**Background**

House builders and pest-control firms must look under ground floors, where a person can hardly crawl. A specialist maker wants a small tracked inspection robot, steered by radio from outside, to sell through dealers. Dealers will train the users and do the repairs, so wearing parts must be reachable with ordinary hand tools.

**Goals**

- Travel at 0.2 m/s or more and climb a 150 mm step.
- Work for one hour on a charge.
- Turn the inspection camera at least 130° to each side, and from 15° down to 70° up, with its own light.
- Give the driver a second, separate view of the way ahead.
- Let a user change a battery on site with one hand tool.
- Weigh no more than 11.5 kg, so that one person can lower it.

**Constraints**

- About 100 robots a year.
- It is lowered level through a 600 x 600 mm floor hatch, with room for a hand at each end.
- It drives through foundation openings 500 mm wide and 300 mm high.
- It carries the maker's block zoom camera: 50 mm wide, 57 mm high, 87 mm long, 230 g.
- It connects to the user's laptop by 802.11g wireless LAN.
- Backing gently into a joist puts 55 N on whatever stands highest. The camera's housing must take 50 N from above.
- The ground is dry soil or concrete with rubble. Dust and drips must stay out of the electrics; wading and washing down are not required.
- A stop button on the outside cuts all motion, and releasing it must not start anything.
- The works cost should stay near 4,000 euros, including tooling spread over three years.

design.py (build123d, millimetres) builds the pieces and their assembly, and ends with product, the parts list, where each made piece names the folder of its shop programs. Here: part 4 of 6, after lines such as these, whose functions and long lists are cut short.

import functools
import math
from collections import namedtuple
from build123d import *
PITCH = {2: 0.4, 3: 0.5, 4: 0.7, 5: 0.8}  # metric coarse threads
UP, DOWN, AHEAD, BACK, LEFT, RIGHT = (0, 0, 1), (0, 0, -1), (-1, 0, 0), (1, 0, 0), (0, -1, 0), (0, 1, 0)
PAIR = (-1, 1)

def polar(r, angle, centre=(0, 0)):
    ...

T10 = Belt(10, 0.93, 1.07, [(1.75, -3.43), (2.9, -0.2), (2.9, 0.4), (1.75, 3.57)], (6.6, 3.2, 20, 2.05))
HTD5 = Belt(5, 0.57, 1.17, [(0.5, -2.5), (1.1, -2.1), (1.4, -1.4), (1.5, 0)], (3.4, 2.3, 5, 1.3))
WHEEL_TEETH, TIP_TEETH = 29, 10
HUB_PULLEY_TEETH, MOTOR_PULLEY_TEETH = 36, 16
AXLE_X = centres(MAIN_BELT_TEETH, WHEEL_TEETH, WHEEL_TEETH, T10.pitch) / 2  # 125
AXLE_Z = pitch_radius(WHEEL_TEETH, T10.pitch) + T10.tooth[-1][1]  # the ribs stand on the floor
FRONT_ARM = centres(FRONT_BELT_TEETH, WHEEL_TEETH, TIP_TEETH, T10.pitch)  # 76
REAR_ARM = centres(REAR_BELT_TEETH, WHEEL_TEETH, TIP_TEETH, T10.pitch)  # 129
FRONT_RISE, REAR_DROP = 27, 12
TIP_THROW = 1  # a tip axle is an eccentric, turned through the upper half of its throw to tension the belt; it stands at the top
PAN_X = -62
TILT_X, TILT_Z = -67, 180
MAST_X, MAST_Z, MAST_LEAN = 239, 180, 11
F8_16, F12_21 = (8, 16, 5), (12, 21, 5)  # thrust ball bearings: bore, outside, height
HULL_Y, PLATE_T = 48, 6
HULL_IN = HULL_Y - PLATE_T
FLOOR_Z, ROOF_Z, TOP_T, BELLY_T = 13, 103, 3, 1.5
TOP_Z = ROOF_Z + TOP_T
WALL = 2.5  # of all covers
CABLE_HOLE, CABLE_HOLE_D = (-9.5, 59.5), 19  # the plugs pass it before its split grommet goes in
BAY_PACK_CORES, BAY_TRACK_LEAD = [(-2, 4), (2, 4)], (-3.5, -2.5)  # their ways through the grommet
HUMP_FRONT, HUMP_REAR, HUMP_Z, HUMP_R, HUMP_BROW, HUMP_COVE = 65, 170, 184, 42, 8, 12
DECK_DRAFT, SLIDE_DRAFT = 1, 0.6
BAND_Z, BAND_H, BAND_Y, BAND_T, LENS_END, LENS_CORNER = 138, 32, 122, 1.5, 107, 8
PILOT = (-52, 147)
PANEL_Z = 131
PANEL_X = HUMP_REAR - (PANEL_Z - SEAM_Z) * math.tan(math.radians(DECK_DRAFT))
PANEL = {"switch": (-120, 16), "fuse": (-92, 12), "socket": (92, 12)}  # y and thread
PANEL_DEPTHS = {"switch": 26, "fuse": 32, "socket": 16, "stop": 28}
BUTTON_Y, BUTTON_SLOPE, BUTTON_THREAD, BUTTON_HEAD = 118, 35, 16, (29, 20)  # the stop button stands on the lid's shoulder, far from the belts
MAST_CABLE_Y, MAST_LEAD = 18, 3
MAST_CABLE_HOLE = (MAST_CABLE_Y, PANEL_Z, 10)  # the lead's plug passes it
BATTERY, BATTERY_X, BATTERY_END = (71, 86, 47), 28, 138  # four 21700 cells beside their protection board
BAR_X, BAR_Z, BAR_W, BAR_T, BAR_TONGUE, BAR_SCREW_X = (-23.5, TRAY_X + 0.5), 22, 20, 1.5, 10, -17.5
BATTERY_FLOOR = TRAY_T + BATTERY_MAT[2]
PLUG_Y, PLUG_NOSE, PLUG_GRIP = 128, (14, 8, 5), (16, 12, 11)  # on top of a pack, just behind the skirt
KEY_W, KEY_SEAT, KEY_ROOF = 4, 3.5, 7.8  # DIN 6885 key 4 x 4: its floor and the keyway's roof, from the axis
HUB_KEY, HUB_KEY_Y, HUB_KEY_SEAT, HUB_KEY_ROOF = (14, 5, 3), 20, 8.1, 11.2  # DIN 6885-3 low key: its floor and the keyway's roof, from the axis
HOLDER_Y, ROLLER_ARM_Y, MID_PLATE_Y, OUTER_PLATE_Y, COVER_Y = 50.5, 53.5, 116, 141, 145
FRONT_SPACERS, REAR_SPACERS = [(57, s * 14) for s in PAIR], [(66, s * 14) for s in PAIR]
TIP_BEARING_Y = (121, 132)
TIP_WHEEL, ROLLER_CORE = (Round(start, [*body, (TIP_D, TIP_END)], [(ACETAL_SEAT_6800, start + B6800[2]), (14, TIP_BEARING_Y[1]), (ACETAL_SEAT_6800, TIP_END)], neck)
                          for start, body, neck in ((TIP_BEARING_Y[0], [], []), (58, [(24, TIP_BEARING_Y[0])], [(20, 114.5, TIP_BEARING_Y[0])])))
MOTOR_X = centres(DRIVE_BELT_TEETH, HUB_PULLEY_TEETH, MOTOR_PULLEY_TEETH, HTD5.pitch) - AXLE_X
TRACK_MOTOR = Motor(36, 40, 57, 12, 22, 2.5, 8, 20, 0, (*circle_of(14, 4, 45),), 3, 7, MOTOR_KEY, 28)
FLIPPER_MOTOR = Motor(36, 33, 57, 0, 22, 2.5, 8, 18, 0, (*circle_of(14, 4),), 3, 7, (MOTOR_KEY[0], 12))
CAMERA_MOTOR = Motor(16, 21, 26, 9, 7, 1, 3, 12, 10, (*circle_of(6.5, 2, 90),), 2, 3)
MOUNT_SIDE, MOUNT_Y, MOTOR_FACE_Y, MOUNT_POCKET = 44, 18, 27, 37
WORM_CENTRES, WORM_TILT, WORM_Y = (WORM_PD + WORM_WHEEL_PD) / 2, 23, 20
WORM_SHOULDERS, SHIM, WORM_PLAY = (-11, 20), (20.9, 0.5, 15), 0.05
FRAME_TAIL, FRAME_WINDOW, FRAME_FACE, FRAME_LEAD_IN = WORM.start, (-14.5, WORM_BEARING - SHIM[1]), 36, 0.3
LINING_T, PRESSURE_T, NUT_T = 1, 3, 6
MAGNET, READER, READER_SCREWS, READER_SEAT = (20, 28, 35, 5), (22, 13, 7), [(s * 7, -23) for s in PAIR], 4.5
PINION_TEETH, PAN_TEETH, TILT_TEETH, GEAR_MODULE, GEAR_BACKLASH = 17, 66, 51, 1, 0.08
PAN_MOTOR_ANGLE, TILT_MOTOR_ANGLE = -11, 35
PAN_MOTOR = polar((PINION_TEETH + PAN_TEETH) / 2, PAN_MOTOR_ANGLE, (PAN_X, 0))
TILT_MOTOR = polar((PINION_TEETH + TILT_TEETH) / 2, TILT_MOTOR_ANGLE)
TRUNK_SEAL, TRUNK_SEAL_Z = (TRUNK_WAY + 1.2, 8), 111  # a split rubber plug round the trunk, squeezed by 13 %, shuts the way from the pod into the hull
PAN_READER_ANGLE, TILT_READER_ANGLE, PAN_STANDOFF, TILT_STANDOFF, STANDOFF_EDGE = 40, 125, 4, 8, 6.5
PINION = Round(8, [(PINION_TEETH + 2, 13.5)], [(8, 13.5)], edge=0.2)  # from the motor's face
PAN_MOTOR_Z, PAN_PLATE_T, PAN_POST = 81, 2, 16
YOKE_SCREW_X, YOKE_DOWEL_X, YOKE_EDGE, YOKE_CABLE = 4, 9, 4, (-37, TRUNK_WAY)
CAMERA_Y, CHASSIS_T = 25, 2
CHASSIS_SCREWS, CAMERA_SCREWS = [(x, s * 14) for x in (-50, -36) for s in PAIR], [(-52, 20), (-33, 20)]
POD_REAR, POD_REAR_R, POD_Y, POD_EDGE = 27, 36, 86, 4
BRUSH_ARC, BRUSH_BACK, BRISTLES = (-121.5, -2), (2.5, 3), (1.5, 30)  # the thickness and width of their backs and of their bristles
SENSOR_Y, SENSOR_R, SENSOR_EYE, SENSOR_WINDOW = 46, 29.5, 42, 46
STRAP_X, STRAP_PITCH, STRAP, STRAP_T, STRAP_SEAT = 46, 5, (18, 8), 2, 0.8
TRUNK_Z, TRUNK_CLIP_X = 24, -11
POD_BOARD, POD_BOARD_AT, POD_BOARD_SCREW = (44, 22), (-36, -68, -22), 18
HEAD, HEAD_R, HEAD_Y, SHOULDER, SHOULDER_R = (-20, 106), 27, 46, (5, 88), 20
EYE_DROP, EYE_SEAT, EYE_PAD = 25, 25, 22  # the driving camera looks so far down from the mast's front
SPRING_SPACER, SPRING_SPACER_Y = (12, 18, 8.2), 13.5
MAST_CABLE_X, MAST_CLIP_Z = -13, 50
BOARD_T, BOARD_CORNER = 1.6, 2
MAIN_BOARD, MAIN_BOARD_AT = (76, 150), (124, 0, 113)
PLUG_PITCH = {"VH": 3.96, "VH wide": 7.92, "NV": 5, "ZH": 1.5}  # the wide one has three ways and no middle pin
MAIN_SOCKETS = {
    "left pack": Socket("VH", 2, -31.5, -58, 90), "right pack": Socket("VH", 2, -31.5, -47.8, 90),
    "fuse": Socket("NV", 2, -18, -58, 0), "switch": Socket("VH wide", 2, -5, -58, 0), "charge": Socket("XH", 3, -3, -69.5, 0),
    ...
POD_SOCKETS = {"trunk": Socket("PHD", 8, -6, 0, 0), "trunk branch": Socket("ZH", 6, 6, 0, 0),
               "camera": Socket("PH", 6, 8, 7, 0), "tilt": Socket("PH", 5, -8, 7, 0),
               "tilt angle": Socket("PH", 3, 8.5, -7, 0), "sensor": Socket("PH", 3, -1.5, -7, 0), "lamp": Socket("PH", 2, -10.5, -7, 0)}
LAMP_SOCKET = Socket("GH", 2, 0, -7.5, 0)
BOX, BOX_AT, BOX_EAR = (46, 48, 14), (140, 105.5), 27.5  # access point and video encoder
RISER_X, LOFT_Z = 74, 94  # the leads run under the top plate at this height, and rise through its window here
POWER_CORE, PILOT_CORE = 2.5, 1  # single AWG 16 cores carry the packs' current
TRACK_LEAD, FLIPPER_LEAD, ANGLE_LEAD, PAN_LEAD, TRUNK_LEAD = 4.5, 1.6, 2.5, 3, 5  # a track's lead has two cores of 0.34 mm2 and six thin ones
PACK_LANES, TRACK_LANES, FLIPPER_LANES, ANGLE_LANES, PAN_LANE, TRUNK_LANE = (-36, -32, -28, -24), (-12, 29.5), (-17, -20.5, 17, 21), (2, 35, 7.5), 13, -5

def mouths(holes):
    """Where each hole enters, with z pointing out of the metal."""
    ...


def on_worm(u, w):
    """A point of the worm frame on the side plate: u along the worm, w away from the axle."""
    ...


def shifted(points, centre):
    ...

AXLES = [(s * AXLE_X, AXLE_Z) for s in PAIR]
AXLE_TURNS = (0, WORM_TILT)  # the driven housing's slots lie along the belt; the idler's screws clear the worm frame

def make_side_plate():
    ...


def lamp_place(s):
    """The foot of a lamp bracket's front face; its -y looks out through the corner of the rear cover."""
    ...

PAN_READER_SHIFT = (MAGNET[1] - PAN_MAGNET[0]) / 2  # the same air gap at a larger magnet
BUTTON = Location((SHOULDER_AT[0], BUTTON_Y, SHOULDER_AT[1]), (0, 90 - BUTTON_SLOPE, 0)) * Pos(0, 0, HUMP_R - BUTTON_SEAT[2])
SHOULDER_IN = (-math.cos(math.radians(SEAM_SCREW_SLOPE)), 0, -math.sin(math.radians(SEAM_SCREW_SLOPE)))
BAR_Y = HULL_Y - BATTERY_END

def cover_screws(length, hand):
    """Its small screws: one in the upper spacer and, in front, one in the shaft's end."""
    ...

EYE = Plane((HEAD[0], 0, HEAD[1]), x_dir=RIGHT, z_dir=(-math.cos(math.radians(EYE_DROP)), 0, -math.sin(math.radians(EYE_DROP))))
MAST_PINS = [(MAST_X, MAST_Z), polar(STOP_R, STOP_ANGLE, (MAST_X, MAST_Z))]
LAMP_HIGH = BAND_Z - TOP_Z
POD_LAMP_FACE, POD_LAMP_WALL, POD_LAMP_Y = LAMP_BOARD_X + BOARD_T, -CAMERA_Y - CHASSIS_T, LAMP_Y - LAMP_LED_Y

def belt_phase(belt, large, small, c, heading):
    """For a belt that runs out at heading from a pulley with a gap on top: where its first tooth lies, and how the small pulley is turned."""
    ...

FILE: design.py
# ---- Places. Corners count front left, rear left, rear right, front right

CORNER_NAMES, SIDE_NAMES, PAIR_NAMES = ("front left", "rear left", "rear right", "front right"), ("left", "right"), ("rear", "front")
SIDES = [Rot(90, 0, 0), Rot(0, 0, 180) * Rot(90, 0, 0)]  # left and right: y is up, z outward
FLIP, KEY_PLACE, HUB_KEY_PLACE = Rot(180, 0, 0), Location((KEY_SEAT, 0, 0), (0, 90, 0)), Location((HUB_KEY_SEAT, 0, HUB_KEY_Y), (0, 90, 0))
CORNERS = [side * Pos(*axle) for side in SIDES for axle in AXLES]
DRIVEN, IDLING = CORNERS[::2], CORNERS[1::2]
HOUSINGS = [corner * Rot(0, 0, turn) for corner, turn in zip(CORNERS, AXLE_TURNS * 2)]
ARM_LENGTHS, ARM_HANDS = (FRONT_ARM, REAR_ARM, REAR_ARM, FRONT_ARM), (-1, 1, -1, 1)
LOOPS = [corner * Rot(0, 0, heading) for corner, heading in zip(CORNERS, (180 - FRONT_RISE, -REAR_DROP, 180 + REAR_DROP, FRONT_RISE))]  # of the flippers' belts
THROW_TURNS = [hand * math.degrees(2 * math.asin(TIP_THROW / 2 / length)) for length, hand in zip(ARM_LENGTHS, ARM_HANDS)]  # a tip wheel stands so far above its arm
ARMS = [loop * Rot(0, 0, -turn) for loop, turn in zip(LOOPS, THROW_TURNS)]
FRONT_ARMS, REAR_ARMS, CLUTCHES = [ARMS[0], ARMS[3]], ARMS[1:3], ARMS[1::2]
ARM_SPACERS = (FRONT_SPACERS, REAR_SPACERS, REAR_SPACERS, FRONT_SPACERS)
TIP_TURNS = {length: belt_phase(T10, WHEEL_TEETH, TIP_TEETH, length, heading)[1] for length, heading in ((FRONT_ARM, FRONT_RISE), (REAR_ARM, -REAR_DROP))}
TIPS = [loop * Location((length, 0), hand * TIP_TURNS[length]) for loop, length, hand in zip(LOOPS, ARM_LENGTHS, ARM_HANDS)]
FRONT_TIPS, REAR_TIPS = [TIPS[0], TIPS[3]], TIPS[1:3]
TIP_BEARINGS = [tip * Pos(0, 0, y) for tip, length in zip(TIPS, ARM_LENGTHS) for y in (ROLLER_CORE.start if length == FRONT_ARM else TIP_BEARING_Y[0], TIP_BEARING_Y[1])]
SPIGOTS = [arm * Pos(length, 0) for arm, length in zip(ARMS, ARM_LENGTHS)]
ECCENTRICS = [spigot * Rot(0, 0, 90 * hand + turn / 2) * Pos(TIP_THROW, 0) for spigot, hand, turn in zip(SPIGOTS, ARM_HANDS, THROW_TURNS)]
AXLE_ENDS = [spigot * Pos(0, 0, HOLDER_Y if length == FRONT_ARM else MID_PLATE_Y) * FLIP for spigot, length in zip(SPIGOTS, ARM_LENGTHS)]
MOUNTS = [side * Pos(MOTOR_X, AXLE_Z) for side in SIDES]
TRACK_MOTORS = [mount * Pos(0, 0, MOTOR_FACE_Y) * FLIP for mount in MOUNTS]
MOTOR_PULLEYS = [mount * Rot(0, 0, belt_phase(HTD5, HUB_PULLEY_TEETH, MOTOR_PULLEY_TEETH, MOTOR_X + AXLE_X, 0)[1]) for mount in MOUNTS]
WORMS = [side * Plane((*on_worm(0, 0), WORM_Y), x_dir=UP, z_dir=(*polar(1, 180 + WORM_TILT), 0)).location for side in SIDES]
FLIPPER_MOTORS = [worm * Pos(0, 0, FRAME_FACE) * FLIP for worm in WORMS]
TAIL_THRUSTS = [worm * Pos(0, 0, WORM_SHOULDERS[0] - F8_16[2]) for worm in WORMS]
WORM_THRUSTS = [worm * Pos(0, 0, WORM_SHOULDERS[1] + F12_21[2]) * FLIP for worm in WORMS]
LOWER_TRAYS = [Rot(0, 0, turn) * Pos(0, -HULL_Y, FLOOR_Z) for turn in (0, 180)]
TRAYS = [tray * place for tray in LOWER_TRAYS for place in (Pos(), Pos(0, 0, 2 * (AXLE_Z - FLOOR_Z)) * Rot(0, 180, 0))]
BARS = [tray * Pos(0, BAR_Y, BAR_Z) * SIDES[0] for tray in LOWER_TRAYS]
ROOF, PAN, POD = Pos(0, 0, ROOF_Z), Pos(PAN_X, 0), Pos(TILT_X, 0, TILT_Z)
TILT_SIDES = [POD * side for side in SIDES]
# The angle sensors of the rear and the front flippers, of pan and of tilt
READERS = [*HOUSINGS[1::2], PAN * Rot(0, 0, PAN_READER_ANGLE + 90) * Pos(0, PAN_READER_SHIFT, TOP_Z - PAN_STANDOFF - HULL_IN),
           TILT_SIDES[0] * Location((0, 0, -CAMERA_Y - TILT_STANDOFF - HULL_IN), TILT_READER_ANGLE + 90)]
BRUSHES = [TILT_SIDES[0] * Rot(0, 0, BRUSH_ARC[0]), TILT_SIDES[0] * Rot(0, 0, BRUSH_ARC[1]) * FLIP]
FORWARD = POD * Rot(0, -90, 0)  # z looks out of the pod's face
CAMERA_MOTORS = [Location((*PAN_MOTOR, PAN_MOTOR_Z), PAN_MOTOR_ANGLE), TILT_SIDES[0] * Location((*TILT_MOTOR, CAMERA_Y), TILT_MOTOR_ANGLE)]
PINIONS = [motor * Rot(0, 0, angle * teeth % 360 / PINION_TEETH) for motor, angle, teeth in zip(CAMERA_MOTORS, (PAN_MOTOR_ANGLE, TILT_MOTOR_ANGLE), (PAN_TEETH, TILT_TEETH))]
PINION_WASHERS = [pinion * Pos(0, 0, PINION.outside[0][1]) for pinion in PINIONS]
STRAP_PLACES = [POD * Pos(STRAP_X, 0) * side * Pos(0, 0, POD_Y - WALL - STRAP_T) for side in SIDES]
LAMP_BRACKETS = [lamp_place(s) for s in PAIR]

LAMP_BOARDS = [POD * Plane((POD_LAMP_FACE, POD_LAMP_Y, 0), x_dir=UP, z_dir=AHEAD).location, *[place * Pos(0, 0, LAMP_HIGH) * Rot(90, 0, 0) for place in LAMP_BRACKETS]]
PANEL_PLACES = {name: Location((PANEL_X, y, PANEL_Z), (0, 90 - DECK_DRAFT, 0)) for name, (y, _) in {**PANEL, "grommet": MAST_CABLE_HOLE[:2]}.items()} | {"stop": BUTTON}
BAND_PLACE = Pos(HUMP_FRONT, 0, 0) * Plane.YZ.location
MAST = Location((MAST_X, 0, MAST_Z), (0, MAST_LEAN, 0))
MAST_SPRING, MAST_EYE = MAST * SIDES[0], MAST * EYE.location
ROLLERS = [MAST * Pos(HEAD[0], 0, HEAD[1]) * side for side in SIDES]
HINGE_PINS = [Pos(x, 0, z) * SIDES[0] for x, z in MAST_PINS]


def on(frames, points, z=0, turn=Pos()):
    """Places at points (x, y) and the height z in each of the frames."""
    return [frame * Pos(x, y, z) * turn for frame in frames for x, y in points]


def up(frames, *heights):
    return [frame * Pos(0, 0, z) for frame in frames for z in heights]


def into(frames, holes, sunk=0):
    """Places of screws in holes, their heads sunk so far."""
    return [frame * mouth * Pos(0, 0, -sunk) for frame in frames for mouth in mouths(holes)]


def spot(place, *point):
    return [round(v, 3) for v in (place * Pos(*point)).position]


def way(place, direction=UP):
    return [round(v, 5) for v in (place * Pos(*direction)).position - place.position]


# ---- Parts list

ALU, HARD_ALU, SHEET_ALU, STAINLESS, ACETAL = "aluminium 6061-T6", "aluminium 7075-T6", "aluminium 5052-H32", "stainless steel 303", "acetal (POM)"
BROWN, CREAM, BLACK, BLACK_PLASTIC = "#5a3524 paint", "#ece6c4 plastic", "#17171a paint", "#1b1b1d plastic"
MADE = {
    (ALU, BROWN): ["Side plate"],
    (ALU, "aluminium"): ["Top plate", "Bearing housing", "Bearing spacer", "Motor mount", "Motor pulley", "Hub pulley", "Worm frame", "Arm spacer", "Pan housing",
                         "Pan spindle", "Pan gear", "Pan motor plate", "Yoke base", "Left yoke arm", "Right yoke arm", "Tilt gear", "Trunnion", "Lens ring"],
    (ALU, BLACK): ["Belly plate", "Front arm plate", "Rear arm plate", "Front inner plate", "Rear inner plate", "Roller arm", "Roller holder"],
    (ALU, "#7fc41c paint"): ["Camera ring"],
    (HARD_ALU, "aluminium"): ["Drive hub", "Idler hub", "Arm hub", "Tip axle", "Roller axle", "Hinge pin", "Mast axle"],
    (SHEET_ALU, "aluminium"): ["Tray", "Battery guide", "Camera frame", "Lamp bracket", "Pod lamp bracket", "Nose strip"],
    (SHEET_ALU, BLACK): ["Mast bracket", "Band strip"],
    (STAINLESS, "stainless steel"): ["Clutch hub", "Pinion hub"],
    ("stainless steel 420", "stainless steel"): ["Flipper shaft"],  # from tempered bar
    ("stainless steel 304", "stainless steel"): ["Pressure plate", "Pinion washer", "Shell strap", "Battery bar"],
    ("alloy steel 42CrMo4", "steel"): ["Worm"],
    ("brass C360", "brass"): ["Pinion"],
    ("stainless spring steel 301", "stainless steel"): ["Mast spring"],
    ("phenolic laminate", "brown plastic"): ["Friction lining"],
    (ACETAL, BLACK_PLASTIC): ["Main wheel", "Flipper wheel", "Tip wheel", "Roller core", "Arm bush", "Guide ring", "Slide rail"],
    ("HDPE", BLACK_PLASTIC): ["Front shoe", "Rear shoe"],
    (ACETAL, CREAM): ["Roller hub", "Roller cap"],
    ("ABS", CREAM): ["Front left cover", "Front right cover", "Rear left cover", "Rear right cover", "Pod disc"],
    ("ABS", BROWN): ["Deck"],
    ("PA12", BROWN): ["Service lid", "Nose", "Tail", "Skirt", "Cradle"],
    ("PA12", BLACK): ["Pod upper shell", "Pod lower shell", "Pod hood", "Mast shell", "Mast lid"],
    ("PA12", "#2c3040 paint"): ["Bezel"],
    ("resin", "clear"): ["Lamp lens"],
    ("acrylic", "clear"): ["Camera window"],
    ("acrylic", "#0c0c10 plastic"): ["Band", "Sensor window"],
    ("rubber NBR", "#6f726f rubber"): ["Roller sleeve"],
    ("rubber NBR", "#4a4c50 rubber"): ["Tyre", "Cable comb"],
    ("foam", "dark grey rubber"): ["Battery pad", "Battery mat", "Belly seal", "Cover seal"],
    ("FR4", "green"): ["Main board", "Pod board"],
    ("FR4", "white"): ["Lamp board"],
}
# Screws and nuts in metal, set screws and the clutch nuts are fitted with medium threadlocker
STANDARD = {
    "ISO7380 M3x5": ["Shelf screw"],
    "ISO7380 M3x6": ["Belly screw", "Hood screw", "Lug screw", "Tray screw", "Lower post screw", "Cradle screw", "Camera frame screw", "Pod board screw", "Lamp screw", "Board screw", "Bar screw"],
    "ISO7380 M3x8": ["Chin screw", "Camera screw", "Sensor screw", "Pan reader screw"],
    "ISO7380 M3x10": ["Yoke screw", "Tilt gear screw", "Reader screw"],
    "ISO7380 M3x14": ["Track motor screw"],
    "ISO7380 M3x16": ["Flipper motor screw"],
    "ISO7380 M4x8": ["Centre screw", "Hinge screw", "Bracket screw"],
    "ISO7380 M4x10": ["Axle screw", "Front arm screw", "Rear arm screw"],
    "ISO7380 M4x14": ["Cover screw"],
    "ISO7380 M4x20": ["Wheel screw"],
    "ISO10642 M3x6": ["End screw", "Deck screw", "Hatch screw", "Holder screw", "Pan housing screw"],
    "ISO10642 M3x8": ["Top screw", "Rail screw", "Upper post screw"],
    "ISO10642 M3x10": ["Guide screw", "Arm hub screw"],
    "ISO10642 M4x10": ["Spacer screw"],
    "ISO10642 M4x12": ["Frame screw"],
    "ISO4762 M2x4": ["Camera motor screw"],
    "ISO4762 M3x10": ["Neck screw"],
    "ISO4762 M3x12": ["Mount screw", "Lid screw"],
    "ISO4762 M3x35": ["Barrel screw"],
    "ISO4762 M4x16": ["Housing screw"],
    "ISO7045 M2x4": ["Shell screw"],
    "ISO7045 M2x8": ["Band screw"],
    "ISO4026 M3x3": ["Pinion screw"],
    "ISO4026 M3x4": ["Pan gear screw", "Motor pulley screw"],
    "ISO4026 M4x6": ["Hub pulley screw"],
    "ISO2338 3x8": ["Pan stop", "Hull dowel"],
    "ISO2338 3x10": ["Yoke dowel"],
    "ISO2338 4x10": ["Frame dowel"],
    "ISO4032 M2": ["Band nut"],
    "ISO4032 M3": ["Trunnion nut"],
    "ISO4035 M6": ["Pinion nut"],
    "ISO7089 M4": ["Axle washer"],
    "INSERT M3x3": ["Hatch insert", "End insert"],
    "INSERT M3x4": ["Pod insert", "Barrel insert", "Cradle insert", "Mast insert"],
    "CLINCH M3": ["Rail nut", "Guide nut", "Bar nut", "Lamp nut"],
    "CLINCH M4": ["Bracket nut"],
    "STUD M3x8": ["Trunnion stud"],
    "ORING 41x1.5": ["Cap ring"],
    "STANDOFF M3x4": ["Pan standoff"],
    "STANDOFF M3x8": ["Tilt standoff"],
    "STANDOFF M3x10": ["Board standoff"],
    "DIN6799 5": ["Roller clip"],
    "LED 3": ["Pilot lamp"],
    "BEARING 6804": ["Hub bearing outer ring", "Hub bearing inner ring", "Pan bearing outer ring", "Pan bearing inner ring"],
    "BEARING 6801": [f"{use} bearing {ring} ring" for use in ("Pulley", "Worm", "Tilt") for ring in ("outer", "inner")],
    "BEARING 6800": ["Tip bearing outer ring", "Tip bearing inner ring"],
}
BRIGHT = ("Cover screw", "Centre screw", "Front arm screw", "Axle screw", "Axle washer", "Holder screw", "Spacer screw", "Belly screw", "Chin screw", "Band screw")  # stainless


def unit(name, material, finish, grams, **more):
    return {"bought": name, "material": material, "finish": finish, "grams": grams, **more}


def thread(d, pitch, start, end, male=False):
    return {"male": male, "d": d, "pitch": pitch, "from": list(start), "to": list(end)}


def motor_units(piece, name, m, grams):
    taps = [thread(m.thread, PITCH[m.thread], (x, y, 0), (x, y, -m.deep)) for x, y in m.screws]
    shaft = round(0.006 * m.shaft ** 2 * (m.reach + m.deep), 1)
    return {piece: unit(name, "steel", "steel", grams - shaft, threads=taps), f"{piece} shaft": unit(name, "steel", "steel", shaft)}


def belt_unit(name, grams, finish="#6f726f rubber"):
    return unit(name, "rubber", finish, grams)


def panel_unit(name, d, finish, grams):
    return unit(name, "PA6", finish, grams, threads=[thread(d, 1, (0, 0, 0), (0, 0, -10), True)])


def thrust_units(use, name, grams):
    return {f"{use} thrust {part}": unit(name, "bearing steel 100Cr6", "ground steel", round(share * grams, 1)) for part, share in (("washer", 0.4), ("race", 0.6))}


PACK = "lithium-ion battery pack 14.4 V 4.2 Ah, four 21700 cells, with balancing protection board for two packs in series, thermal cut-out and keyed plug"
UNITS = {
    **motor_units("Track motor", "planetary gear motor 36 mm, 24 V 30 W, 110 rpm, 1.5 N m, with keyed shaft, encoder and spring-applied brake, 24 V 6 W, 2 N m at the shaft", TRACK_MOTOR, 540),
    **motor_units("Flipper motor", "planetary gear motor 36 mm, 24 V 30 W, 180 rpm, 1 N m, with keyed shaft", FLIPPER_MOTOR, 370),
    **motor_units("Camera motor", "planetary gear motor 16 mm, 24 V 2 W, 30 rpm, 0.3 N m, with single-channel encoder", CAMERA_MOTOR, 48),
    **thrust_units("Worm", "thrust ball bearing F12-21M, 12 x 21 x 5, C0 4 kN", 5.6),
    **thrust_units("Worm tail", "thrust ball bearing F8-16M, 8 x 16 x 5, C0 4 kN", 3.9),
    "Worm wheel": unit("stock worm wheel, throated, normal module 1.5, 36 teeth, 12 wide, for a right-handed worm of one start, bore 21 H7", "phosphor bronze", "bronze", 205),
    "Main belt": belt_unit("double-sided timing belt 55 DT10-790, polyester cords", 220),
    "Front belt": belt_unit("double-sided timing belt 20 DT10-360, polyester cords", 36),
    "Rear belt": belt_unit("double-sided timing belt 20 DT10-460, polyester cords", 47),
    "Drive belt": belt_unit("timing belt HTD 295-5M-9", 10, "black rubber"),
    "Battery": unit(PACK, "PVC", "#23408c plastic", 350),
    "Battery plug": unit(PACK, "PA6", "yellow plastic", 5),
    "Zoom camera": unit("CCD block camera, 36 x zoom, 12 V 4 W", "steel", "#202024 paint", 230,
                        threads=[thread(3, 0.5, (x, s * CAMERA_Y, z), (x, s * (CAMERA_Y - 5), z)) for s in PAIR for x, z in CAMERA_SCREWS]),
    "Distance sensor": unit("laser distance sensor module, 5 V 0.5 W", "ABS", BLACK_PLASTIC, 35),
    "Driving camera": unit("CMOS cube camera 19 x 19, 75 degree M12 lens, 12 V 0.6 W", "ABS", BLACK_PLASTIC, 12, threads=[thread(12, 0.5, (0, 0, EYE_PAD), (0, 0, EYE_PAD + 6.5), True)]),
    "Condenser lens": unit("TIR collimator lens 34 mm for a cluster of LEDs, 35 degree beam", "acrylic", "clear", 9),
    "Access point": unit("wireless LAN access point module, 802.11g, 5 V 3 W", "ABS", "light grey plastic", 45),
    "Video encoder": unit("two-channel network video encoder module, 12 V 3 W", "ABS", "dark grey plastic", 50),
    "Encoder magnet": unit("diametral ring magnet 28 x 20 x 5", "ferrite", "dark grey paint", 8),
    "Pan magnet": unit("diametral ring magnet 60 x 53 x 5", "ferrite", "dark grey paint", 15),
    "Tilt magnet": unit("diametral ring magnet 28 x 21 x 5", "ferrite", "dark grey paint", 6.5),
    "Encoder reader": unit("off-axis absolute Hall angle sensor, 5 V", "PA6", BLACK_PLASTIC, 4),
    "Main switch": panel_unit("latching push switch 16 mm, 36 V 16 A, IP65", PANEL["switch"][1], "stainless steel", 14),
    "Stop button": panel_unit("emergency stop button 16 mm, 29 mm mushroom head, twist release, normally closed, 36 V 1 A, IP65", BUTTON_THREAD, "red plastic", 20),
    "Fuse holder": panel_unit("panel fuse holder with 5 x 20 fuse, 10 A slow", PANEL["fuse"][1], BLACK_PLASTIC, 7),
    "Charging socket": panel_unit("two-pole charging socket 12 mm, 3 A, with cap", PANEL["socket"][1], BLACK_PLASTIC, 8),
    "Switch nut": unit("thin panel nut M16x1, hexagon 19, 2.5 thick, brass", "brass", "nickel", 2.4, threads=[thread(16, 1, (0, 0, 0), (0, 0, 2.5))]),
    "Socket nut": unit("thin panel nut M12x1, hexagon 14, 2 thick, brass", "brass", "nickel", 1, threads=[thread(12, 1, (0, 0, 0), (0, 0, 2))]),
    "Bay grommet": unit("split rubber grommet for a 19 mm hole, three leads, 6 mm panel", "rubber", "black rubber", 3),
    "Cover grommet": unit("split rubber grommet for a 10 mm hole, 10 x 3, 2.5 mm panel", "rubber", "black rubber", 0.6),
    "Yoke grommet": unit("split rubber grommet for a 13 mm hole, 13 x 10, 5 mm panel", "rubber", "black rubber", 0.8),
    "Cable bush": unit("nylon sleeve 16 x 13 x 4", "PA6", "white plastic", 0.3),
    "Lid gasket": unit("self-adhesive closed-cell foam tape 2.5 x 2, 0.8 m", "foam", "dark grey rubber", 0.8),
    "Slot brush": unit("miniature strip brush 125 long, back 2.5 x 3, nylon bristles 0.1 x 30, curved to R59.5", "PA6", BLACK_PLASTIC, 4, flexible=True),
    "Trunk seal": unit("split rubber cable plug for a 13 mm bore, one 5 mm lead, 8 long", "rubber", "black rubber", 1.3),
    "Spring spacer": unit("nylon sleeve 12 x 8.2 x 18", "PA6", "white plastic", 1.2),
    "Cover sleeve": unit("stainless spacer sleeve 6 x 4.3 x 3", "stainless steel 304", "stainless steel", 0.3),
    "Tip sleeve": unit("stainless spacer sleeve 10 x 5.3 x 2", "stainless steel 304", "stainless steel", 0.9),
    "Tip screw": unit("flanged button head screw ISO 7380-2 M5x10, A2-70", "stainless steel 304", "stainless steel", 2.9, threads=[thread(5, PITCH[5], (0, 0, 0), (0, 0, -10), True)]),
    "Wheel sleeve": unit("stainless spacer sleeve 6 x 4.3 x 14", "stainless steel 304", "stainless steel", 1.5),
    "Shaft seal": unit("rotary shaft seal 22 x 35 x 7, type A, nbr", "rubber", "black rubber", 10),
    **dict.fromkeys(("Hub circlip", "Pulley circlip"), unit("shaft circlip DIN 471 20 x 1.2, groove 19 x 1.3", "spring steel", "blackened steel", 1.3)),
    "Shaft circlip": unit("shaft circlip DIN 471 12 x 1, groove 11.5 x 1.1", "spring steel", "blackened steel", 0.4),
    "Worm circlip": unit("bore circlip DIN 472 21 x 1, groove 22 x 1.1", "spring steel", "blackened steel", 0.95),
    "Inner shaft bush": unit("wrapped composite bush 12 x 14 x 12", "mild steel strip with sintered bronze and PTFE lining", "tin-plated steel", 3.7),
    "Worm tail bush": unit("wrapped composite bush 8 x 10 x 6", "mild steel strip with sintered bronze and PTFE lining", "tin-plated steel", 1.2),
    "Outer shaft bush": unit("flanged plain bush 12 x 14 x 12, flange 20, plastic", "filled pa6 with solid lubricant", "dark grey plastic", 0.9),
    "Hinge bush": unit("flanged plain bush 8 x 10 x 7.5, flange 15, plastic", "filled pa6 with solid lubricant", "dark grey plastic", 0.45),
    "Cross pin": unit("slotted spring pin ISO 8752 4 x 24, heavy duty, 11.24 kN", "spring steel", "oiled spring steel", 1.4),
    "Arm key": unit("square-ended parallel key DIN6885 B 4 x 4 x 10, steel C45", "steel C45", "bright steel", 1.26),
    "Hub key": unit("round-ended low parallel key DIN 6885-3 A 5 x 3 x 14, steel C45", "steel C45", "bright steel", 1.5),
    "Worm shim": unit("shim ring 15 x 21 x 0.5, steel, DIN 988", "steel", "steel", 0.65),
    "Worm end shim": unit("shim ring 15 x 21 x 0.5, steel, DIN 988, picked from 0.1 to 1 in steps of 0.05", "steel", "steel", 0.65),
    "Pan shim": unit("shim ring 20 x 26 x 1, steel", "steel", "steel", 1.7),
    "Disc spring": unit("disc spring 40 x 20.4 x 2.25, series A, 6500 N, as squeezed to 2.5", "spring steel", "blackened steel", 16.4),
    "Pinion spring": unit("disc spring DIN 2093 B, 12.5 x 6.2 x 0.5, 293 N, as squeezed to 0.6", "spring steel", "blackened steel", 0.36),
    "Clutch nut": unit("shaft nut KM4, M20 x 1", "steel", "steel", 19, threads=[thread(20, 1, (0, 0, 0), (0, 0, NUT_T))]),
    "Pan motor post": unit("hexagon standoff M3 x 20, female-female, 5.5 across flats, brass", "brass", "brass", 3.5, threads=[thread(3, 0.5, (0, 0, z), (0, 0, 10)) for z in (0, 20)]),
}


# ---- Cables

def cable(d, *runs, finish="black rubber"):
    """A cable along runs of (body, corners); every corner is rounded to a little over three diameters."""
    stations = [(body, Vector(p)) for body, points in runs for p in points]
    ways = [(b - a).normalized() for (_, a), (_, b) in zip(stations, stations[1:])]
    through = [(*stations[0], ways[0])]
    for (body, corner), before, after in zip(stations[1:], ways, ways[1:]):
        reach = 3.1 * d * math.tan(math.radians(before.get_angle(after)) / 2)
        through += [(body, corner - before * reach, before)] * (reach > 0.2) + [(body, corner + after * reach, after)]
    through.append((*stations[-1], ways[-1]))
    return {"d": d, "finish": finish, "through": [[body, [round(v, 2) for v in p], [round(v, 4) for v in heading]] for body, p, heading in through]}


def seen(place, *points):
    return [spot(place, *p) for p in points]


def plug(name, z, beside=0):
    """The way down into a socket of the main board, from the height z."""
    socket = MAIN_SOCKETS[name]
    x, y = polar(beside, socket.turn, (MAIN_BOARD_AT[0] + socket.x, MAIN_BOARD_AT[1] + socket.y))
    return [(x, y, z), (x, y, MAIN_BOARD_AT[2] + BOARD_T)]


def pole(name, s):
    """How far the first (s = -1) or the second pole of a two-pole socket lies beside its middle."""
    return s * PLUG_PITCH[MAIN_SOCKETS[name].family] / 2


def riser(lane, name, z, beside=0, loft=LOFT_Z):
    """From under the top plate, up through its window at y = lane, and over into a socket."""
    return [(RISER_X, lane, loft), (RISER_X, lane, z), *plug(name, z, beside)]


def pod_plug(name, z):
    x, y = POD_BOARD_AT[0] + POD_SOCKETS[name].x, POD_BOARD_AT[1] + POD_SOCKETS[name].y
    return [(x, y, z), (x, y, POD_BOARD_AT[2] + BOARD_T)]


def lamp_tail(k, length):
    """Out of the side-entry socket of a lamp board."""
    return seen(LAMP_BOARDS[k], *[(LAMP_SOCKET.x, LAMP_SOCKET.y - run, BOARD_T + 1.5) for run in (2, length)])


def reader_tail(k, length):
    """Out of the end of an angle sensor."""
    return seen(READERS[k], *[(-READER[0] / 2 - run, READER_SCREWS[0][1] + 1, HULL_IN - 2) for run in (0, length)])


def hull_cables():
    """Batteries, track and flipper motors, angle sensors and the pan motor."""
    end = FRAME_FACE + FLIPPER_MOTOR.gearhead + FLIPPER_MOTOR.can + 2
    top, cap = FLOOR_Z + BATTERY_FLOOR + BATTERY[2], MOTOR_FACE_Y + TRACK_MOTOR.gearhead + TRACK_MOTOR.can + TRACK_MOTOR.encoder / 2
    cables = []
    for k, name in enumerate(SIDE_NAMES):
        for s, (x, z), lane in zip(PAIR, shifted(BAY_PACK_CORES, CABLE_HOLE), PACK_LANES[2 * k:][:2][::-1]):
            bay = [(BATTERY_X + 2.5 * s, top + 6, y) for y in (PLUG_Y - PLUG_GRIP[1] / 2, 106 - s)] + [(x, 76, 82 - s), (x, z, 56)]
            hull = [(x, -31, z), (14, lane, LOFT_Z)] if k == 0 else [(-x, 31, z), (-x, 8, 84), (16 - 2 * s, lane, 88), (45, lane, LOFT_Z)]
            cables.append(cable(POWER_CORE, ("hull", [*seen(SIDES[k], *bay), *hull, *riser(lane, f"{name} pack", 136, pole(f"{name} pack", -s))]), finish=("black rubber", "red rubber")[s > 0]))
    x, z = shifted([BAY_TRACK_LEAD], CABLE_HOLE)[0]
    motor = [(*polar(r, 60, (MOTOR_X, AXLE_Z)), cap) for r in (0.45 * TRACK_MOTOR.d, 31)] + [(x - 5, 66, 95), (x, z, 64)]
    left, right = TRACK_LANES
    tracks = [[(x, -24, z), (30, left, 76), (48, left, LOFT_Z), *riser(left, "left track", 138)], [(-x, 24, z), (26, 12, 80), (46, right, LOFT_Z), *riser(right, "right track", 138)]]
    cables += [cable(TRACK_LEAD, ("hull", seen(side, *motor) + hull)) for side, hull in zip(SIDES, tracks)]
    for k, (name, lanes, bend_x) in enumerate((("rear flippers", FLIPPER_LANES[:2], 30), ("front flippers", FLIPPER_LANES[2:], -9))):
        for s, lane, finish in zip(PAIR, lanes, ("black rubber", "red rubber")):
            terminal = seen(WORMS[k], *[(s * FLIPPER_MOTOR.d / 3, w, end) for w in (1.5, 18)])
            cables.append(cable(FLIPPER_LEAD, ("hull", [*terminal, (bend_x, lane, (72, 90)[k]), (44, lane, LOFT_Z), *riser(lane, name, 128 + 4 * k, 1.25 * s * PAIR[k])]), finish=finish))
    gap = HULL_IN - 2
    tails = [reader_tail(k, length) for k, length in enumerate((7, 7, 4))]
    low, (rear, front, pan) = tails[0][1][2], ANGLE_LANES
    cables += [cable(ANGLE_LEAD, ("hull", [*tails[0], *seen(SIDES[0], (56, low, gap), (56, 100, gap)), (56, rear, 100), *riser(rear, "rear angle", 130, loft=100)])),
               cable(ANGLE_LEAD, ("hull", [*tails[1], *seen(SIDES[1], (56, low, gap), (56, 80, gap)), (40, gap, 80), (56, front, LOFT_Z), *riser(front, "front angle", 124)])),
               cable(ANGLE_LEAD, ("hull", [*tails[2], (0, 14, 100), (30, pan, 100), *riser(pan, "pan angle", 135, loft=100)]))]
    foot = PAN_MOTOR_Z - CAMERA_MOTOR.gearhead - CAMERA_MOTOR.can - CAMERA_MOTOR.encoder / 2
    out = [(*polar(r, -65, PAN_MOTOR), foot) for r in (0.45 * CAMERA_MOTOR.d, 18)]
    return cables + [cable(PAN_LEAD, ("hull", [*out, (-16, -20, 72), (8, -8, 76), (24, 4, 86), (40, PAN_LANE, LOFT_Z), *riser(PAN_LANE, "pan", 128)]))]


def cover_cables():
    """Switches, fuse, socket, lamps, the network modules and the driving camera."""
    def panel(name, run, beside=0):
        return seen(PANEL_PLACES[name], *[(0, beside, -PANEL_DEPTHS[name] - z) for z in (0, run)])

    def box(s, x, y, z):
        return [(BOX_AT[0] + x, s * (BOX_AT[1] + y), height) for height in (TOP_Z + BOX[2], z)]

    lamps = [[*lamp_tail(k + 1, 18), (71.5, s * 109, 112), (71.5, s * 92, 112), (104, s * 79, 124), *plug(f"{name} lamp", 126)] for k, (s, name) in enumerate(zip(PAIR, SIDE_NAMES))]
    slack = [(x, MAST_CABLE_Y, z) for x, z in ((216, PANEL_Z), (196, 170))]  # the fold of the mast takes up this bow
    mast = seen(MAST, *[(MAST_CABLE_X, MAST_CABLE_Y, z) for z in (-4, 26, 66)], (MAST_CABLE_X, 23, 80)) + seen(MAST_EYE, (23, 0, 14), (9.5, 0, 14))
    return [cable(d, ("hull", points)) for d, points in (
        *[(POWER_CORE, panel("fuse", 29 - 2 * s, 2 * s) + plug("fuse", PANEL_Z + 2, pole("fuse", s))) for s in PAIR],
        *[(POWER_CORE, panel("switch", 30 - 2 * s, 2 * s) + [(114 + 2 * s, -98, 142)] + plug("switch", 142, pole("switch", s))) for s in PAIR],
        (2.5, panel("stop", 9) + [(134, 104, 140), (157, 76, 146)] + plug("stop", 146)),
        (2.5, panel("socket", 13) + [(138, 50, 139), (137, -69.5, 135)] + plug("charge", 135)), (2.5, lamps[0]), (2.5, lamps[1]),
        *[(PILOT_CORE, [(x, PILOT[0], PILOT[1] + 1.2 * s) for x in (HUMP_FRONT + BAND_T + 5, 110)] + plug("pilot", PILOT[1] + 1.2 * s, pole("pilot", s))) for s in PAIR],
        (3, box(-1, -16, -6, 146) + plug("access point", 146)), (3, box(1, -16, -6, 146) + plug("video", 146)), (3.5, box(-1, -19, 8, 158) + box(1, -19, 8, 158)[::-1]),
    )] + [cable(MAST_LEAD, ("hull", [*plug("mast", 151)[::-1], (129, MAST_CABLE_Y, 151), (129, MAST_CABLE_Y, PANEL_Z), *slack]), ("mast", mast))]


def pod_cables():
    """The trunk through the pan spindle and round the tilt axis, and the leads inside the pod."""
    over, hole_z, loop_y = 31.3, TILT_Z + YOKE_CABLE[0], POD_BOARD_AT[1]
    trunk = cable(TRUNK_LEAD, ("hull", [*riser(TRUNK_LANE, "pod", 143)[::-1], (44, TRUNK_LANE + 2, LOFT_Z), (20, 4, 70), (-24, 4.5, 66), (PAN_X, 0, 66), (PAN_X, 0, 84)]),
                  ("turret", [(PAN_X, 0, TRUNK_SEAL_Z), (PAN_X, 0, hole_z), (PAN_X, -63, hole_z)]), ("pod", seen(POD, (30, loop_y, -TRUNK_Z), (24, loop_y, TRUNK_Z), *pod_plug("trunk", TRUNK_Z))))
    cap = [(x, CAMERA_MOTOR.gearhead + CAMERA_MOTOR.can + CAMERA_MOTOR.encoder - 1.5 - CAMERA_Y, z) for x, z in (polar(r, 143, TILT_MOTOR) for r in (0.45 * CAMERA_MOTOR.d, 19.5))]
    leads = [(2.5, [(8, -12, 8), (16.5, -12, 8), (16.5, -12, over), (-28, -12, over), *pod_plug("camera", over)]), (2.5, [*cap, (0, 22, over), (-44, 0, over), *pod_plug("tilt", over)]),
             (2.5, [(-54, SENSOR_Y, 12), (-54, SENSOR_Y, over), (-54, -60, over), (-50, -78, 16), *pod_plug("sensor", 4)])]
    leads.append((3, [(TRUNK_CLIP_X - 1, loop_y, TRUNK_Z), *pod_plug("trunk branch", TRUNK_Z)]))  # half of the trunk's wires leave it behind the clip
    angle = cable(ANGLE_LEAD, ("pod", reader_tail(3, 12) + seen(POD, (21, 35, over), (21, -54, over), (-8, -56, over), *pod_plug("tilt angle", over))))
    return [trunk, *[cable(d, ("pod", seen(POD, *points))) for d, points in leads], angle, cable(2, ("pod", lamp_tail(0, 8.5) + seen(POD, (-60, -65.5, 0), *pod_plug("lamp", 0))))]


# ---- Bodies, joins and the order of assembly

def nth(k, *names, each=1):
    """The copies of these pieces that belong to the k-th side, corner or arm, counted from 0."""
    return [f"{name}-{k * each + n + 1}" for name in names for n in range(each)]


def first(count, *names):
    return nth(0, *names, each=count)


def rings(use, *numbers):
    return [f"{use} bearing {ring} ring-{n}" for n in numbers for ring in ("outer", "inner")]


def put(copies, source=None, travel=20):
    return {"put": copies, "from": list(source), "travel": travel} if source else {"put": copies}


def group(name, steps, source, travel):
    return [{"group": name, "steps": steps}, put([f"@{name}"], source, travel)]


def against(direction):
    return [-v for v in direction]


HUBS, OUTWARD = ("Drive hub-1", "Idler hub-1", "Drive hub-2", "Idler hub-2"), (LEFT, LEFT, RIGHT, RIGHT)
IS_FRONT = (True, False, False, True)


def wheel_body(k):
    own = nth(k // 2, "Inner shaft bush") if k % 2 else nth(k // 2, "Hub pulley", "Hub pulley screw", "Hub key", "Pulley circlip")
    return [HUBS[k], *own, *nth(k, "Hub circlip", "Bearing spacer", "Outer shaft bush", "Main wheel", "Flipper wheel"),
            *nth(k, "Hub bearing inner ring", each=2), *nth(k, "Wheel screw", "Wheel sleeve", each=4)]


def cover_sleeves(k):
    counts = [len(cover_screws(length, 1)) for length in ARM_LENGTHS]
    return [f"Cover sleeve-{sum(counts[:k]) + n + 1}" for n in range(counts[k])]


def arm_body(k):
    own = ("Front arm plate", "Front inner plate", "Front shoe", "Front belt", "Front arm screw", "Centre screw", "Roller arm", "Roller holder", "Roller axle") if IS_FRONT[k] else (
        "Rear arm plate", "Rear inner plate", "Rear shoe", "Rear belt", "Rear arm screw", "Tip axle")
    return [f"{CORNER_NAMES[k].capitalize()} cover-1", *nth(k // 2, *own), *nth(k // 2, "Holder screw", each=4) * IS_FRONT[k], *nth(k, "Arm key", "Arm hub", "Shaft circlip", "Axle screw", "Axle washer"),
            *nth(k, "Cover screw", "Tip screw", "Tip sleeve"), *nth(k, "Arm spacer", "Spacer screw", "Tip bearing inner ring", each=2), *nth(k, "Arm hub screw", each=4), *cover_sleeves(k)]


def clutch_body(k):
    return nth(k, "Flipper shaft", "Cross pin", "Clutch hub", "Worm wheel", "Pressure plate", "Disc spring", "Clutch nut", "Encoder magnet") + nth(k, "Friction lining", each=2)


def corner_joins(k):
    inner, outer = (nth(k, f"Hub bearing {ring} ring", each=2) for ring in ("inner", "outer"))
    tip, axle = nth(k // 2, "Roller core", "Roller axle") if IS_FRONT[k] else nth(k // 2, "Tip wheel", "Tip axle")
    return [*[[ring, HUBS[k], "press"] for ring in inner + nth(k // 2, "Inner shaft bush") * (k % 2) + nth(k, "Outer shaft bush")],
            *[[ring, f"Bearing housing-{k + 1}", "press"] for ring in outer + nth(k, "Shaft seal")],
            [f"Hub circlip-{k + 1}", HUBS[k], "snap"], [f"Shaft circlip-{k + 1}", f"Flipper shaft-{1 + IS_FRONT[k]}", "snap"],
            *[[ring, tip, "press"] for ring in nth(k, "Tip bearing outer ring", each=2)], *[[ring, axle, "press"] for ring in nth(k, "Tip bearing inner ring", each=2)]]


def side_joins(k):
    pairs = [("Pulley bearing inner ring", "Motor pulley", "press"), ("Worm bearing inner ring", "Worm", "press"), ("Worm thrust race", "Worm", "press"),
             ("Worm tail bush", "Worm frame", "press"), ("Pulley circlip", "Drive hub", "snap"), ("Tilt bearing inner ring", "Trunnion", "press"),
             ("Encoder magnet", "Clutch hub", "glue"), ("Battery pad", "Side plate", "glue"), ("Worm circlip", "Worm frame", "snap"), ("Roller sleeve", "Roller core", "press"), ("Tyre", "Roller hub", "press"),
             ("Cap ring", "Roller cap", "press"), ("Cap ring", "Roller hub", "press"), ("Cross pin", "Clutch hub", "press"), ("Cross pin", "Flipper shaft", "press"), ("Bar nut", "Battery guide", "press")]
    singles = [("Nose strip", "Nose", "glue"), ("Lamp lens", "Deck", "glue"), ("Pod disc", "Pod upper shell", "glue"), ("Hinge bush", "Mast shell", "press"),
               ("Roller clip", "Mast axle", "snap"), ("Pan bearing outer ring", "Pan housing", "press"), ("Pan bearing inner ring", "Pan spindle", "press"), ("Barrel insert", "Pod upper shell", "press"),
               ("Tilt bearing outer ring", f"{SIDE_NAMES[k].capitalize()} yoke arm", "press"), ("Pan stop", ("Pan housing", "Pan gear")[k], "press"),
               ("Belly seal", "Belly plate", "glue"), ("Cradle insert", "Cradle", "press"), ("Slot brush", "Pod lower shell", "glue"),
               ("Pan standoff", "Top plate", "press"), ("Tilt standoff", "Camera frame", "press")]
    return [*[[*nth(k, a, b), how] for a, b, how in pairs], *[[f"{a}-{k + 1}", f"{b}-1", how] for a, b, how in singles],
            *[[nut, f"Tray-{t + 1}", "press"] for t in (2 * k, 2 * k + 1) for nut in nth(t, "Rail nut", each=4)],
            *[[f"Skirt-{k + 1}", tray, "snap"] for tray in nth(k, "Tray", each=2)], *[[pin, "Yoke base-1", "press"] for pin in nth(k, "Yoke dowel", each=2)],
            *[[nut, f"Battery guide-{k + 1}", "press"] for nut in nth(k, "Guide nut", each=2)], [f"Battery mat-{k + 1}", f"Tray-{2 * k + 1}", "glue"],
            *[[nut, f"Lamp bracket-{k + 1}", "press"] for nut in nth(k + 1, "Lamp nut", each=2)],
            *[[pin, f"Side plate-{k + 1}", "press"] for pin in nth(k, "Frame dowel", "Hull dowel", each=2)], *[[nut, ("Nose-1", "Tail-1")[k], "press"] for nut in nth(k, "End insert", each=2)]]


def side_steps(k):
    """A side plate with its two hubs and its track drive."""
    out, inward, name = OUTWARD[2 * k], OUTWARD[2 - 2 * k], SIDE_NAMES[k]
    hubs = [step for c in (2 * k, 2 * k + 1) for step in group(
        f"{CORNER_NAMES[c]} hub", [put([HUBS[c]]), *[put(nth(k, "Inner shaft bush"), inward)] * (c % 2), put(nth(c, "Outer shaft bush"), out)], out, 110)]
    pulley = [put(nth(k, "Motor pulley")), put(rings("Pulley", k + 1), out, 10)]
    drive = [put(nth(k, "Motor mount")), put(nth(k, "Track motor", "Track motor shaft"), out, 45), put(nth(k, "Track motor screw", each=4), inward),
             *group(f"{name} motor pulley", pulley, inward, 25), put(nth(k, "Motor pulley screw"), way(MOTOR_PULLEYS[k], BACK))]
    return [put(nth(k, "Side plate")), put(nth(k, "Hull dowel", each=2), UP, 8), put(nth(k, "Bay grommet", "Battery pad"), out), put(nth(k, "Bearing housing", each=2), out),
            put(nth(k, "Housing screw", each=8), out), put(rings("Hub", 4 * k + 1, 4 * k + 3), inward), put(nth(k, "Bearing spacer", each=2), out, 50),
            put(rings("Hub", 4 * k + 2, 4 * k + 4), out, 25), put(nth(k, "Shaft seal", each=2), out), *hubs, put(nth(k, "Hub circlip", each=2), inward, 50),
            put(nth(k, "Pulley circlip"), inward, 30), put(nth(k, "Hub key"), way(DRIVEN[k], BACK), 6), put(nth(k, "Hub pulley"), inward, 30), put(nth(k, "Hub pulley screw"), way(DRIVEN[k], BACK)),
            *group(f"{name} track drive", drive, inward, 130), put(nth(k, "Drive belt"), inward), put(nth(k, "Mount screw", each=4), out),
            put(nth(k, "Encoder reader"), inward), put(nth(k, "Reader screw", each=2), inward)]


def shaft_steps(k):
    """A flipper shaft with its worm wheel and slip clutch."""
    out, inward = OUTWARD[2 * k], OUTWARD[2 - 2 * k]
    clutch = [put(nth(k, "Clutch hub")), put(nth(k, "Encoder magnet"), out), put([f"Friction lining-{2 * k + 2}"], inward, 30), put(nth(k, "Worm wheel"), inward, 30),
              put([f"Friction lining-{2 * k + 1}"], inward), *[put(nth(k, name), inward) for name in ("Pressure plate", "Disc spring", "Clutch nut")]]
    return group(f"{PAIR_NAMES[k]} shaft", [put(nth(k, "Flipper shaft")), *group(f"{PAIR_NAMES[k]} clutch", clutch, out, 150), put(nth(k, "Cross pin"), way(CLUTCHES[k], BACK), 30)], RIGHT, 150)


def worm_steps(k):
    along, name = way(WORMS[k]), PAIR_NAMES[k]
    worm = [put(nth(k, "Worm")), put(nth(k, "Worm tail thrust race", "Worm tail thrust washer"), against(along)), put(nth(k, "Worm thrust race", "Worm thrust washer"), along),
            put(nth(k, "Worm shim"), along), put(rings("Worm", k + 1), along)]
    drive = [put(nth(k, "Worm frame")), put(nth(k, "Worm tail bush"), against(along)), *group(f"{name} worm", worm, along, 60),
             put(nth(k, "Worm end shim"), along), put(nth(k, "Worm circlip"), along),
             put(nth(k, "Flipper motor", "Flipper motor shaft"), along, 25), put(nth(k, "Flipper motor screw", each=3), against(along), 60)]
    return [{"group": f"{name} flipper drive", "steps": drive},
            {"put": [f"@{name} flipper drive"], "path": [way(WORMS[k], (0, 12, 0)), [0, 0, 90]]},
            put(nth(k, "Frame dowel", each=2), OUTWARD[2 * k], 12), put(nth(k, "Frame screw", each=4), OUTWARD[2 * k], 14)]


def track_steps(k):
    """The bay of one side, its main wheels and its belt."""
    out, inward, name = OUTWARD[2 * k], OUTWARD[2 - 2 * k], SIDE_NAMES[k]
    lower, upper = ([put(nth(t, "Tray")), put(nth(t, "Rail nut", each=4), against(source)), put(nth(t, "Slide rail"), source), put(nth(t, "Rail screw", each=4), source)] for t, source in ((2 * k, DOWN), (2 * k + 1, UP)))
    guide = group(f"{name} battery guide", [put(nth(k, "Battery guide")), put(nth(k, "Guide nut", each=2), UP, 8), put(nth(k, "Bar nut"), inward, 8)], UP, 40)
    lower += [put(nth(k, "Battery mat"), UP, 40), *guide, put(nth(k, "Guide screw", each=2), DOWN)]
    arm = [put(nth(k, "Roller arm")), put(nth(k, "Roller holder"), inward), put(nth(k, "Holder screw", each=4), inward)]
    return [*group(f"{name} lower tray", lower, out, 100), *group(f"{name} upper tray", upper, out, 100), put(nth(k, "Tray screw", each=6), out, 10),
            put(nth(k, "Arm bush", "Guide ring"), out, 100), *group(f"{name} roller arm", arm, out, 100), put(nth(k, "Main wheel", each=2), out, 90), put(nth(k, "Main belt"), out, 110)]


def flipper_steps(k):
    out, inward, side, name = OUTWARD[k], OUTWARD[3 - k], k // 2, CORNER_NAMES[k]
    end = "Front" if IS_FRONT[k] else "Rear"
    frame = [put(nth(side, f"{end} inner plate")), put(nth(k, "Arm spacer", each=2), out), put(nth(k, "Spacer screw", each=2), inward), put(nth(side, f"{end} shoe"), out, 25)]
    wheel, axle = nth(side, "Roller core", "Roller axle") if IS_FRONT[k] else nth(side, "Tip wheel", "Tip axle")
    tip = [put([axle]), put(rings("Tip", 2 * k + 2), inward, 90), put([wheel], inward, 90), put(rings("Tip", 2 * k + 1), inward)]
    frame += [{"group": f"{name} tip", "steps": tip}, {"put": [f"@{name} tip"], "path": [way(ECCENTRICS[k], (-TIP_THROW, 0, 0)), [75 * v for v in out]]},
              *[put(nth(side, "Roller sleeve"), inward, 65)] * IS_FRONT[k]]
    return [*group(f"{name} flipper frame", frame, out, 100), put(nth(k, "Axle washer"), inward, 3), put(nth(k, "Axle screw"), inward, 14), put(nth(k, "Arm key"), way(ARMS[k], BACK), 8), put(nth(k, "Flipper wheel"), out, 35),
            *[put(nth(k, piece, each=4), out, 25) for piece in ("Wheel sleeve", "Wheel screw")], put(nth(side, f"{end} belt"), out, 30), put(nth(k, "Arm hub"), out), put(nth(k, "Shaft circlip"), out),
            put(nth(side, f"{end} arm plate"), out), put(nth(k, "Arm hub screw", each=4) + nth(side, f"{end} arm screw"), out), put([f"{name.capitalize()} cover-1"], out), put(cover_sleeves(k) + nth(k, "Tip sleeve"), out),
            put(nth(k, "Cover screw", "Tip screw") + nth(side, "Centre screw") * IS_FRONT[k], out)]


def camera_drive_steps(k):
    along = way(CAMERA_MOTORS[k])
    clutch = [put(nth(k, "Pinion hub")), *[put(nth(k, name), along, 14) for name in ("Pinion", "Pinion washer", "Pinion spring", "Pinion nut")]]
    return [put(nth(k, "Camera motor", "Camera motor shaft"), against(along), 70), put(nth(k, "Camera motor screw", each=2), along),
            *group(f"{('pan', 'tilt')[k]} clutch", clutch, along, 20), put(nth(k, "Pinion screw"), way(PINIONS[k], BACK), 6)]


def roof_steps():
    """The top plate with the pan axis."""
    pan = [put(["Pan housing-1"]), put(rings("Pan", 1), DOWN), put(["Pan shim-1"], UP), put(rings("Pan", 2), UP), put(["Pan stop-1"], DOWN)]
    gear = [put(["Pan gear-1"]), put(["Pan stop-2", "Pan magnet-1"], UP)]
    drive = [put(["Pan motor plate-1"]), *camera_drive_steps(0), put(first(2, "Pan motor post"), UP), put(first(2, "Lower post screw"), DOWN)]
    return [put(["Top plate-1"]), put(first(6, "Board standoff") + first(4, "Bracket nut"), DOWN), put(first(2, "Pan standoff"), UP),
            *group("pan housing", pan, DOWN, 20), put(first(4, "Pan housing screw"), UP), put(["Pan spindle-1"], UP, 35), put(["Encoder reader-3"], DOWN), put(first(2, "Pan reader screw"), DOWN),
            *group("pan gear", gear, DOWN, 20), put(["Pan gear screw-1"], BACK), put(["Pan gear screw-2"], RIGHT), *group("pan drive", drive, DOWN, 30), put(first(2, "Upper post screw"), UP)]


def lamp_steps(k, name, bracket):
    front = way(LAMP_BOARDS[k])
    return group(f"{name} lamp", [put([bracket]), put(nth(k, "Lamp nut", each=2), against(front), 8), put(nth(k, "Lamp board"), front), put(nth(k, "Lamp screw", each=2), front)], UP, 50)


def cover_steps():
    """The electrics on the top plate, and the deck over them."""
    lamps = [step for k, name in enumerate(SIDE_NAMES) for step in lamp_steps(k + 1, name, f"Lamp bracket-{k + 1}")]
    nuts, screws = ([put(first(8, name), UP), put(nth(2, name, each=4), against(SHOULDER_IN))] for name in ("Hatch insert", "Hatch screw"))
    deck = [put(["Deck-1"]), *nuts, put(["Band-1"], AHEAD), put(["Band strip-1"], AHEAD), put(first(6, "Band screw"), AHEAD), put(first(6, "Band nut"), BACK, 6),
            put(["Pilot lamp-1"], BACK), put(["Lamp lens-1"], LEFT), put(["Lamp lens-2"], RIGHT), put(["Lid gasket-1"], UP, 40),
            put(first(1, "Main switch", "Fuse holder", "Charging socket", "Cover grommet"), BACK, 40), put(["Switch nut-1", *first(2, "Socket nut")], AHEAD, 32)]
    lid = [put(["Service lid-1"]), put(["Stop button-1"], way(BUTTON), 35), put(["Switch nut-2"], way(BUTTON, DOWN), 30)]
    return [put(["Cover seal-1"], UP), put(first(1, "Cable comb", "Main board", "Access point", "Video encoder"), UP), *lamps, put(first(6, "Board screw") + first(8, "Shelf screw"), UP),
            *group("deck", deck, UP, 100), put(first(4, "Deck screw") + first(2, "Lug screw"), UP), *group("lid", lid, UP, 50), *screws]

def pod_steps():
    arms = [group(f"{name} yoke arm", [put([f"{name.capitalize()} yoke arm-1"]), put(rings("Tilt", k + 1), OUTWARD[2 - 2 * k])] + [
        put(["Tilt gear-1", "Yoke grommet-1"], RIGHT), put(first(3, "Tilt gear screw"), LEFT)] * (k == 0) + [put(["Tilt magnet-1"], LEFT)] * k, OUTWARD[2 * k], 25) for k, name in enumerate(SIDE_NAMES)]
    head = [put(["Camera frame-1"]), *[put(nth(k, "Trunnion stud", each=3), OUTWARD[2 - 2 * k]) for k in (0, 1)], put(first(2, "Tilt standoff"), LEFT), *camera_drive_steps(1),
            *[put(nth(k, name, each=n), OUTWARD[2 * k]) for k in (0, 1) for name, n in (("Trunnion", 1), ("Trunnion nut", 3))],
            put(["Encoder reader-4"], RIGHT), put(nth(2, "Reader screw", each=2), RIGHT), *arms[0], *arms[1], *group("yoke base", [put(["Yoke base-1"]), put(["Cable bush-1"], UP)], DOWN, 20),
            *[put(nth(k, name, each=2), OUTWARD[2 * k]) for name in ("Yoke dowel", "Yoke screw") for k in (0, 1)]]
    shell = [put(["Pod lower shell-1"]), put(first(6, "Pod insert"), UP, 8), put(["Pod board-1"], UP, 40), put(first(2, "Pod board screw"), UP), put(first(2, "Shell strap"), UP),
             put(["Shell screw-1"], LEFT), put(["Shell screw-3"], RIGHT), *[put(nth(k, "Slot brush"), UP, 70) for k in (0, 1)]]
    ring = [put(["Lens ring-1"]), put(["Camera window-1"], BACK)]
    bezel = [put(["Bezel-1"]), put(["Sensor window-1"], BACK), put(["Condenser lens-1"], AHEAD), *group("lens ring", ring, AHEAD, 20)]
    upper = [put(["Pod upper shell-1"]), put(first(2, "Barrel insert"), DOWN)]
    return [put(["Trunk seal-1"], UP), *group("cradle", [put(["Cradle-1"]), put(first(2, "Cradle insert"), BACK, 8)], UP, 40), put(first(4, "Cradle screw"), UP), *group("lower shell", shell, UP, 40), *group("tilt head", head, UP, 80),
            put(first(4, "Neck screw", "Camera frame screw"), UP), put(["Zoom camera-1"], UP, 70), put(["Distance sensor-1"], UP, 40), *lamp_steps(0, "pod", "Pod lamp bracket-1"),
            put(first(2, "Camera screw"), LEFT), put(first(2, "Sensor screw"), RIGHT), *group("bezel", bezel, AHEAD, 30), *group("upper shell", upper, UP, 50),
            put(["Shell screw-2"], LEFT), put(["Shell screw-4"], RIGHT), put(first(2, "Barrel screw"), DOWN, 40), put(["Pod disc-1"], LEFT), put(["Pod disc-2"], RIGHT),
            put(["Pod hood-1"], BACK), put(first(2, "Hood screw"), BACK, 8)]


def mast_steps():
    back, along, eye = way(MAST, BACK), way(MAST), way(MAST_EYE)
    lifted = [way(MAST, (0, 0, 45)), way(MAST, (60, 0, 0))]
    mast = [put(["Mast shell-1"]), put(first(4, "Mast insert"), back), put(["Hinge bush-1"], LEFT), put(["Hinge bush-2"], RIGHT),
            {"put": ["Driving camera-1"], "path": [[-15 * v for v in eye], way(MAST, (25, 0, -20)), way(MAST, (60, 0, 0))]}, put(["Camera ring-1"], eye),
            *[{"put": nth(k, "Spring spacer"), "path": [[0, -s * (SPRING_SPACER_Y + SPRING_SPACER[1] / 2), 0], *lifted]} for k, s in enumerate(PAIR)],
            {"put": ["Mast spring-1"], "path": lifted}, put(first(2, "Hinge pin"), LEFT, 85), put(["Mast axle-1"], LEFT, 115)]
    for k, name in enumerate(SIDE_NAMES):
        out = OUTWARD[2 * k]
        mast += [*group(f"{name} ceiling roller", [put(nth(k, "Roller hub")), put(nth(k, "Tyre"), out)], out, 25), put(nth(k, "Roller clip"), way(ROLLERS[k], BACK), 10),
                 *group(f"{name} roller cap", [put(nth(k, "Roller cap")), put(nth(k, "Cap ring"), against(out))], out, 20)]
    mast += [put(["Mast lid-1"], back, 30), put(first(4, "Lid screw"), back)]
    return [put(["Mast bracket-1"], UP), put(first(4, "Bracket screw"), UP), *group("mast", mast, along, 60), put(["Hinge screw-1", "Hinge screw-3"], LEFT), put(["Hinge screw-2", "Hinge screw-4"], RIGHT)]


def battery_steps(k):
    """A pack slides into its bay; the bar's tongue goes into the tray's wall, its screw draws it home, and the skirt covers both."""
    out = OUTWARD[2 * k]
    return [put(nth(k, "Battery", "Battery plug"), out, 100), {"put": nth(k, "Battery bar"), "path": [way(BARS[k], (-3, 0, 0)), way(BARS[k], (0, 0, 20))]},
            put(nth(k, "Bar screw"), out), put(nth(k, "Skirt"), out, 100)]


def hinge(name, on_body, place, axis, limits=None, moves=None):
    return {"name": name, "type": "hinge", "on": on_body, "moves": moves or name, "at": spot(place, 0, 0, 0), "axis": list(axis), **({"range": list(limits)} if limits else {})}


if __name__ == "__main__":
    make = functools.cache(lambda maker, *sizes: maker(*sizes))  # each shape is built once
    assembly = Compound(children=[
        *[p * make(make_side_plate) for p in SIDES],  # Side plate
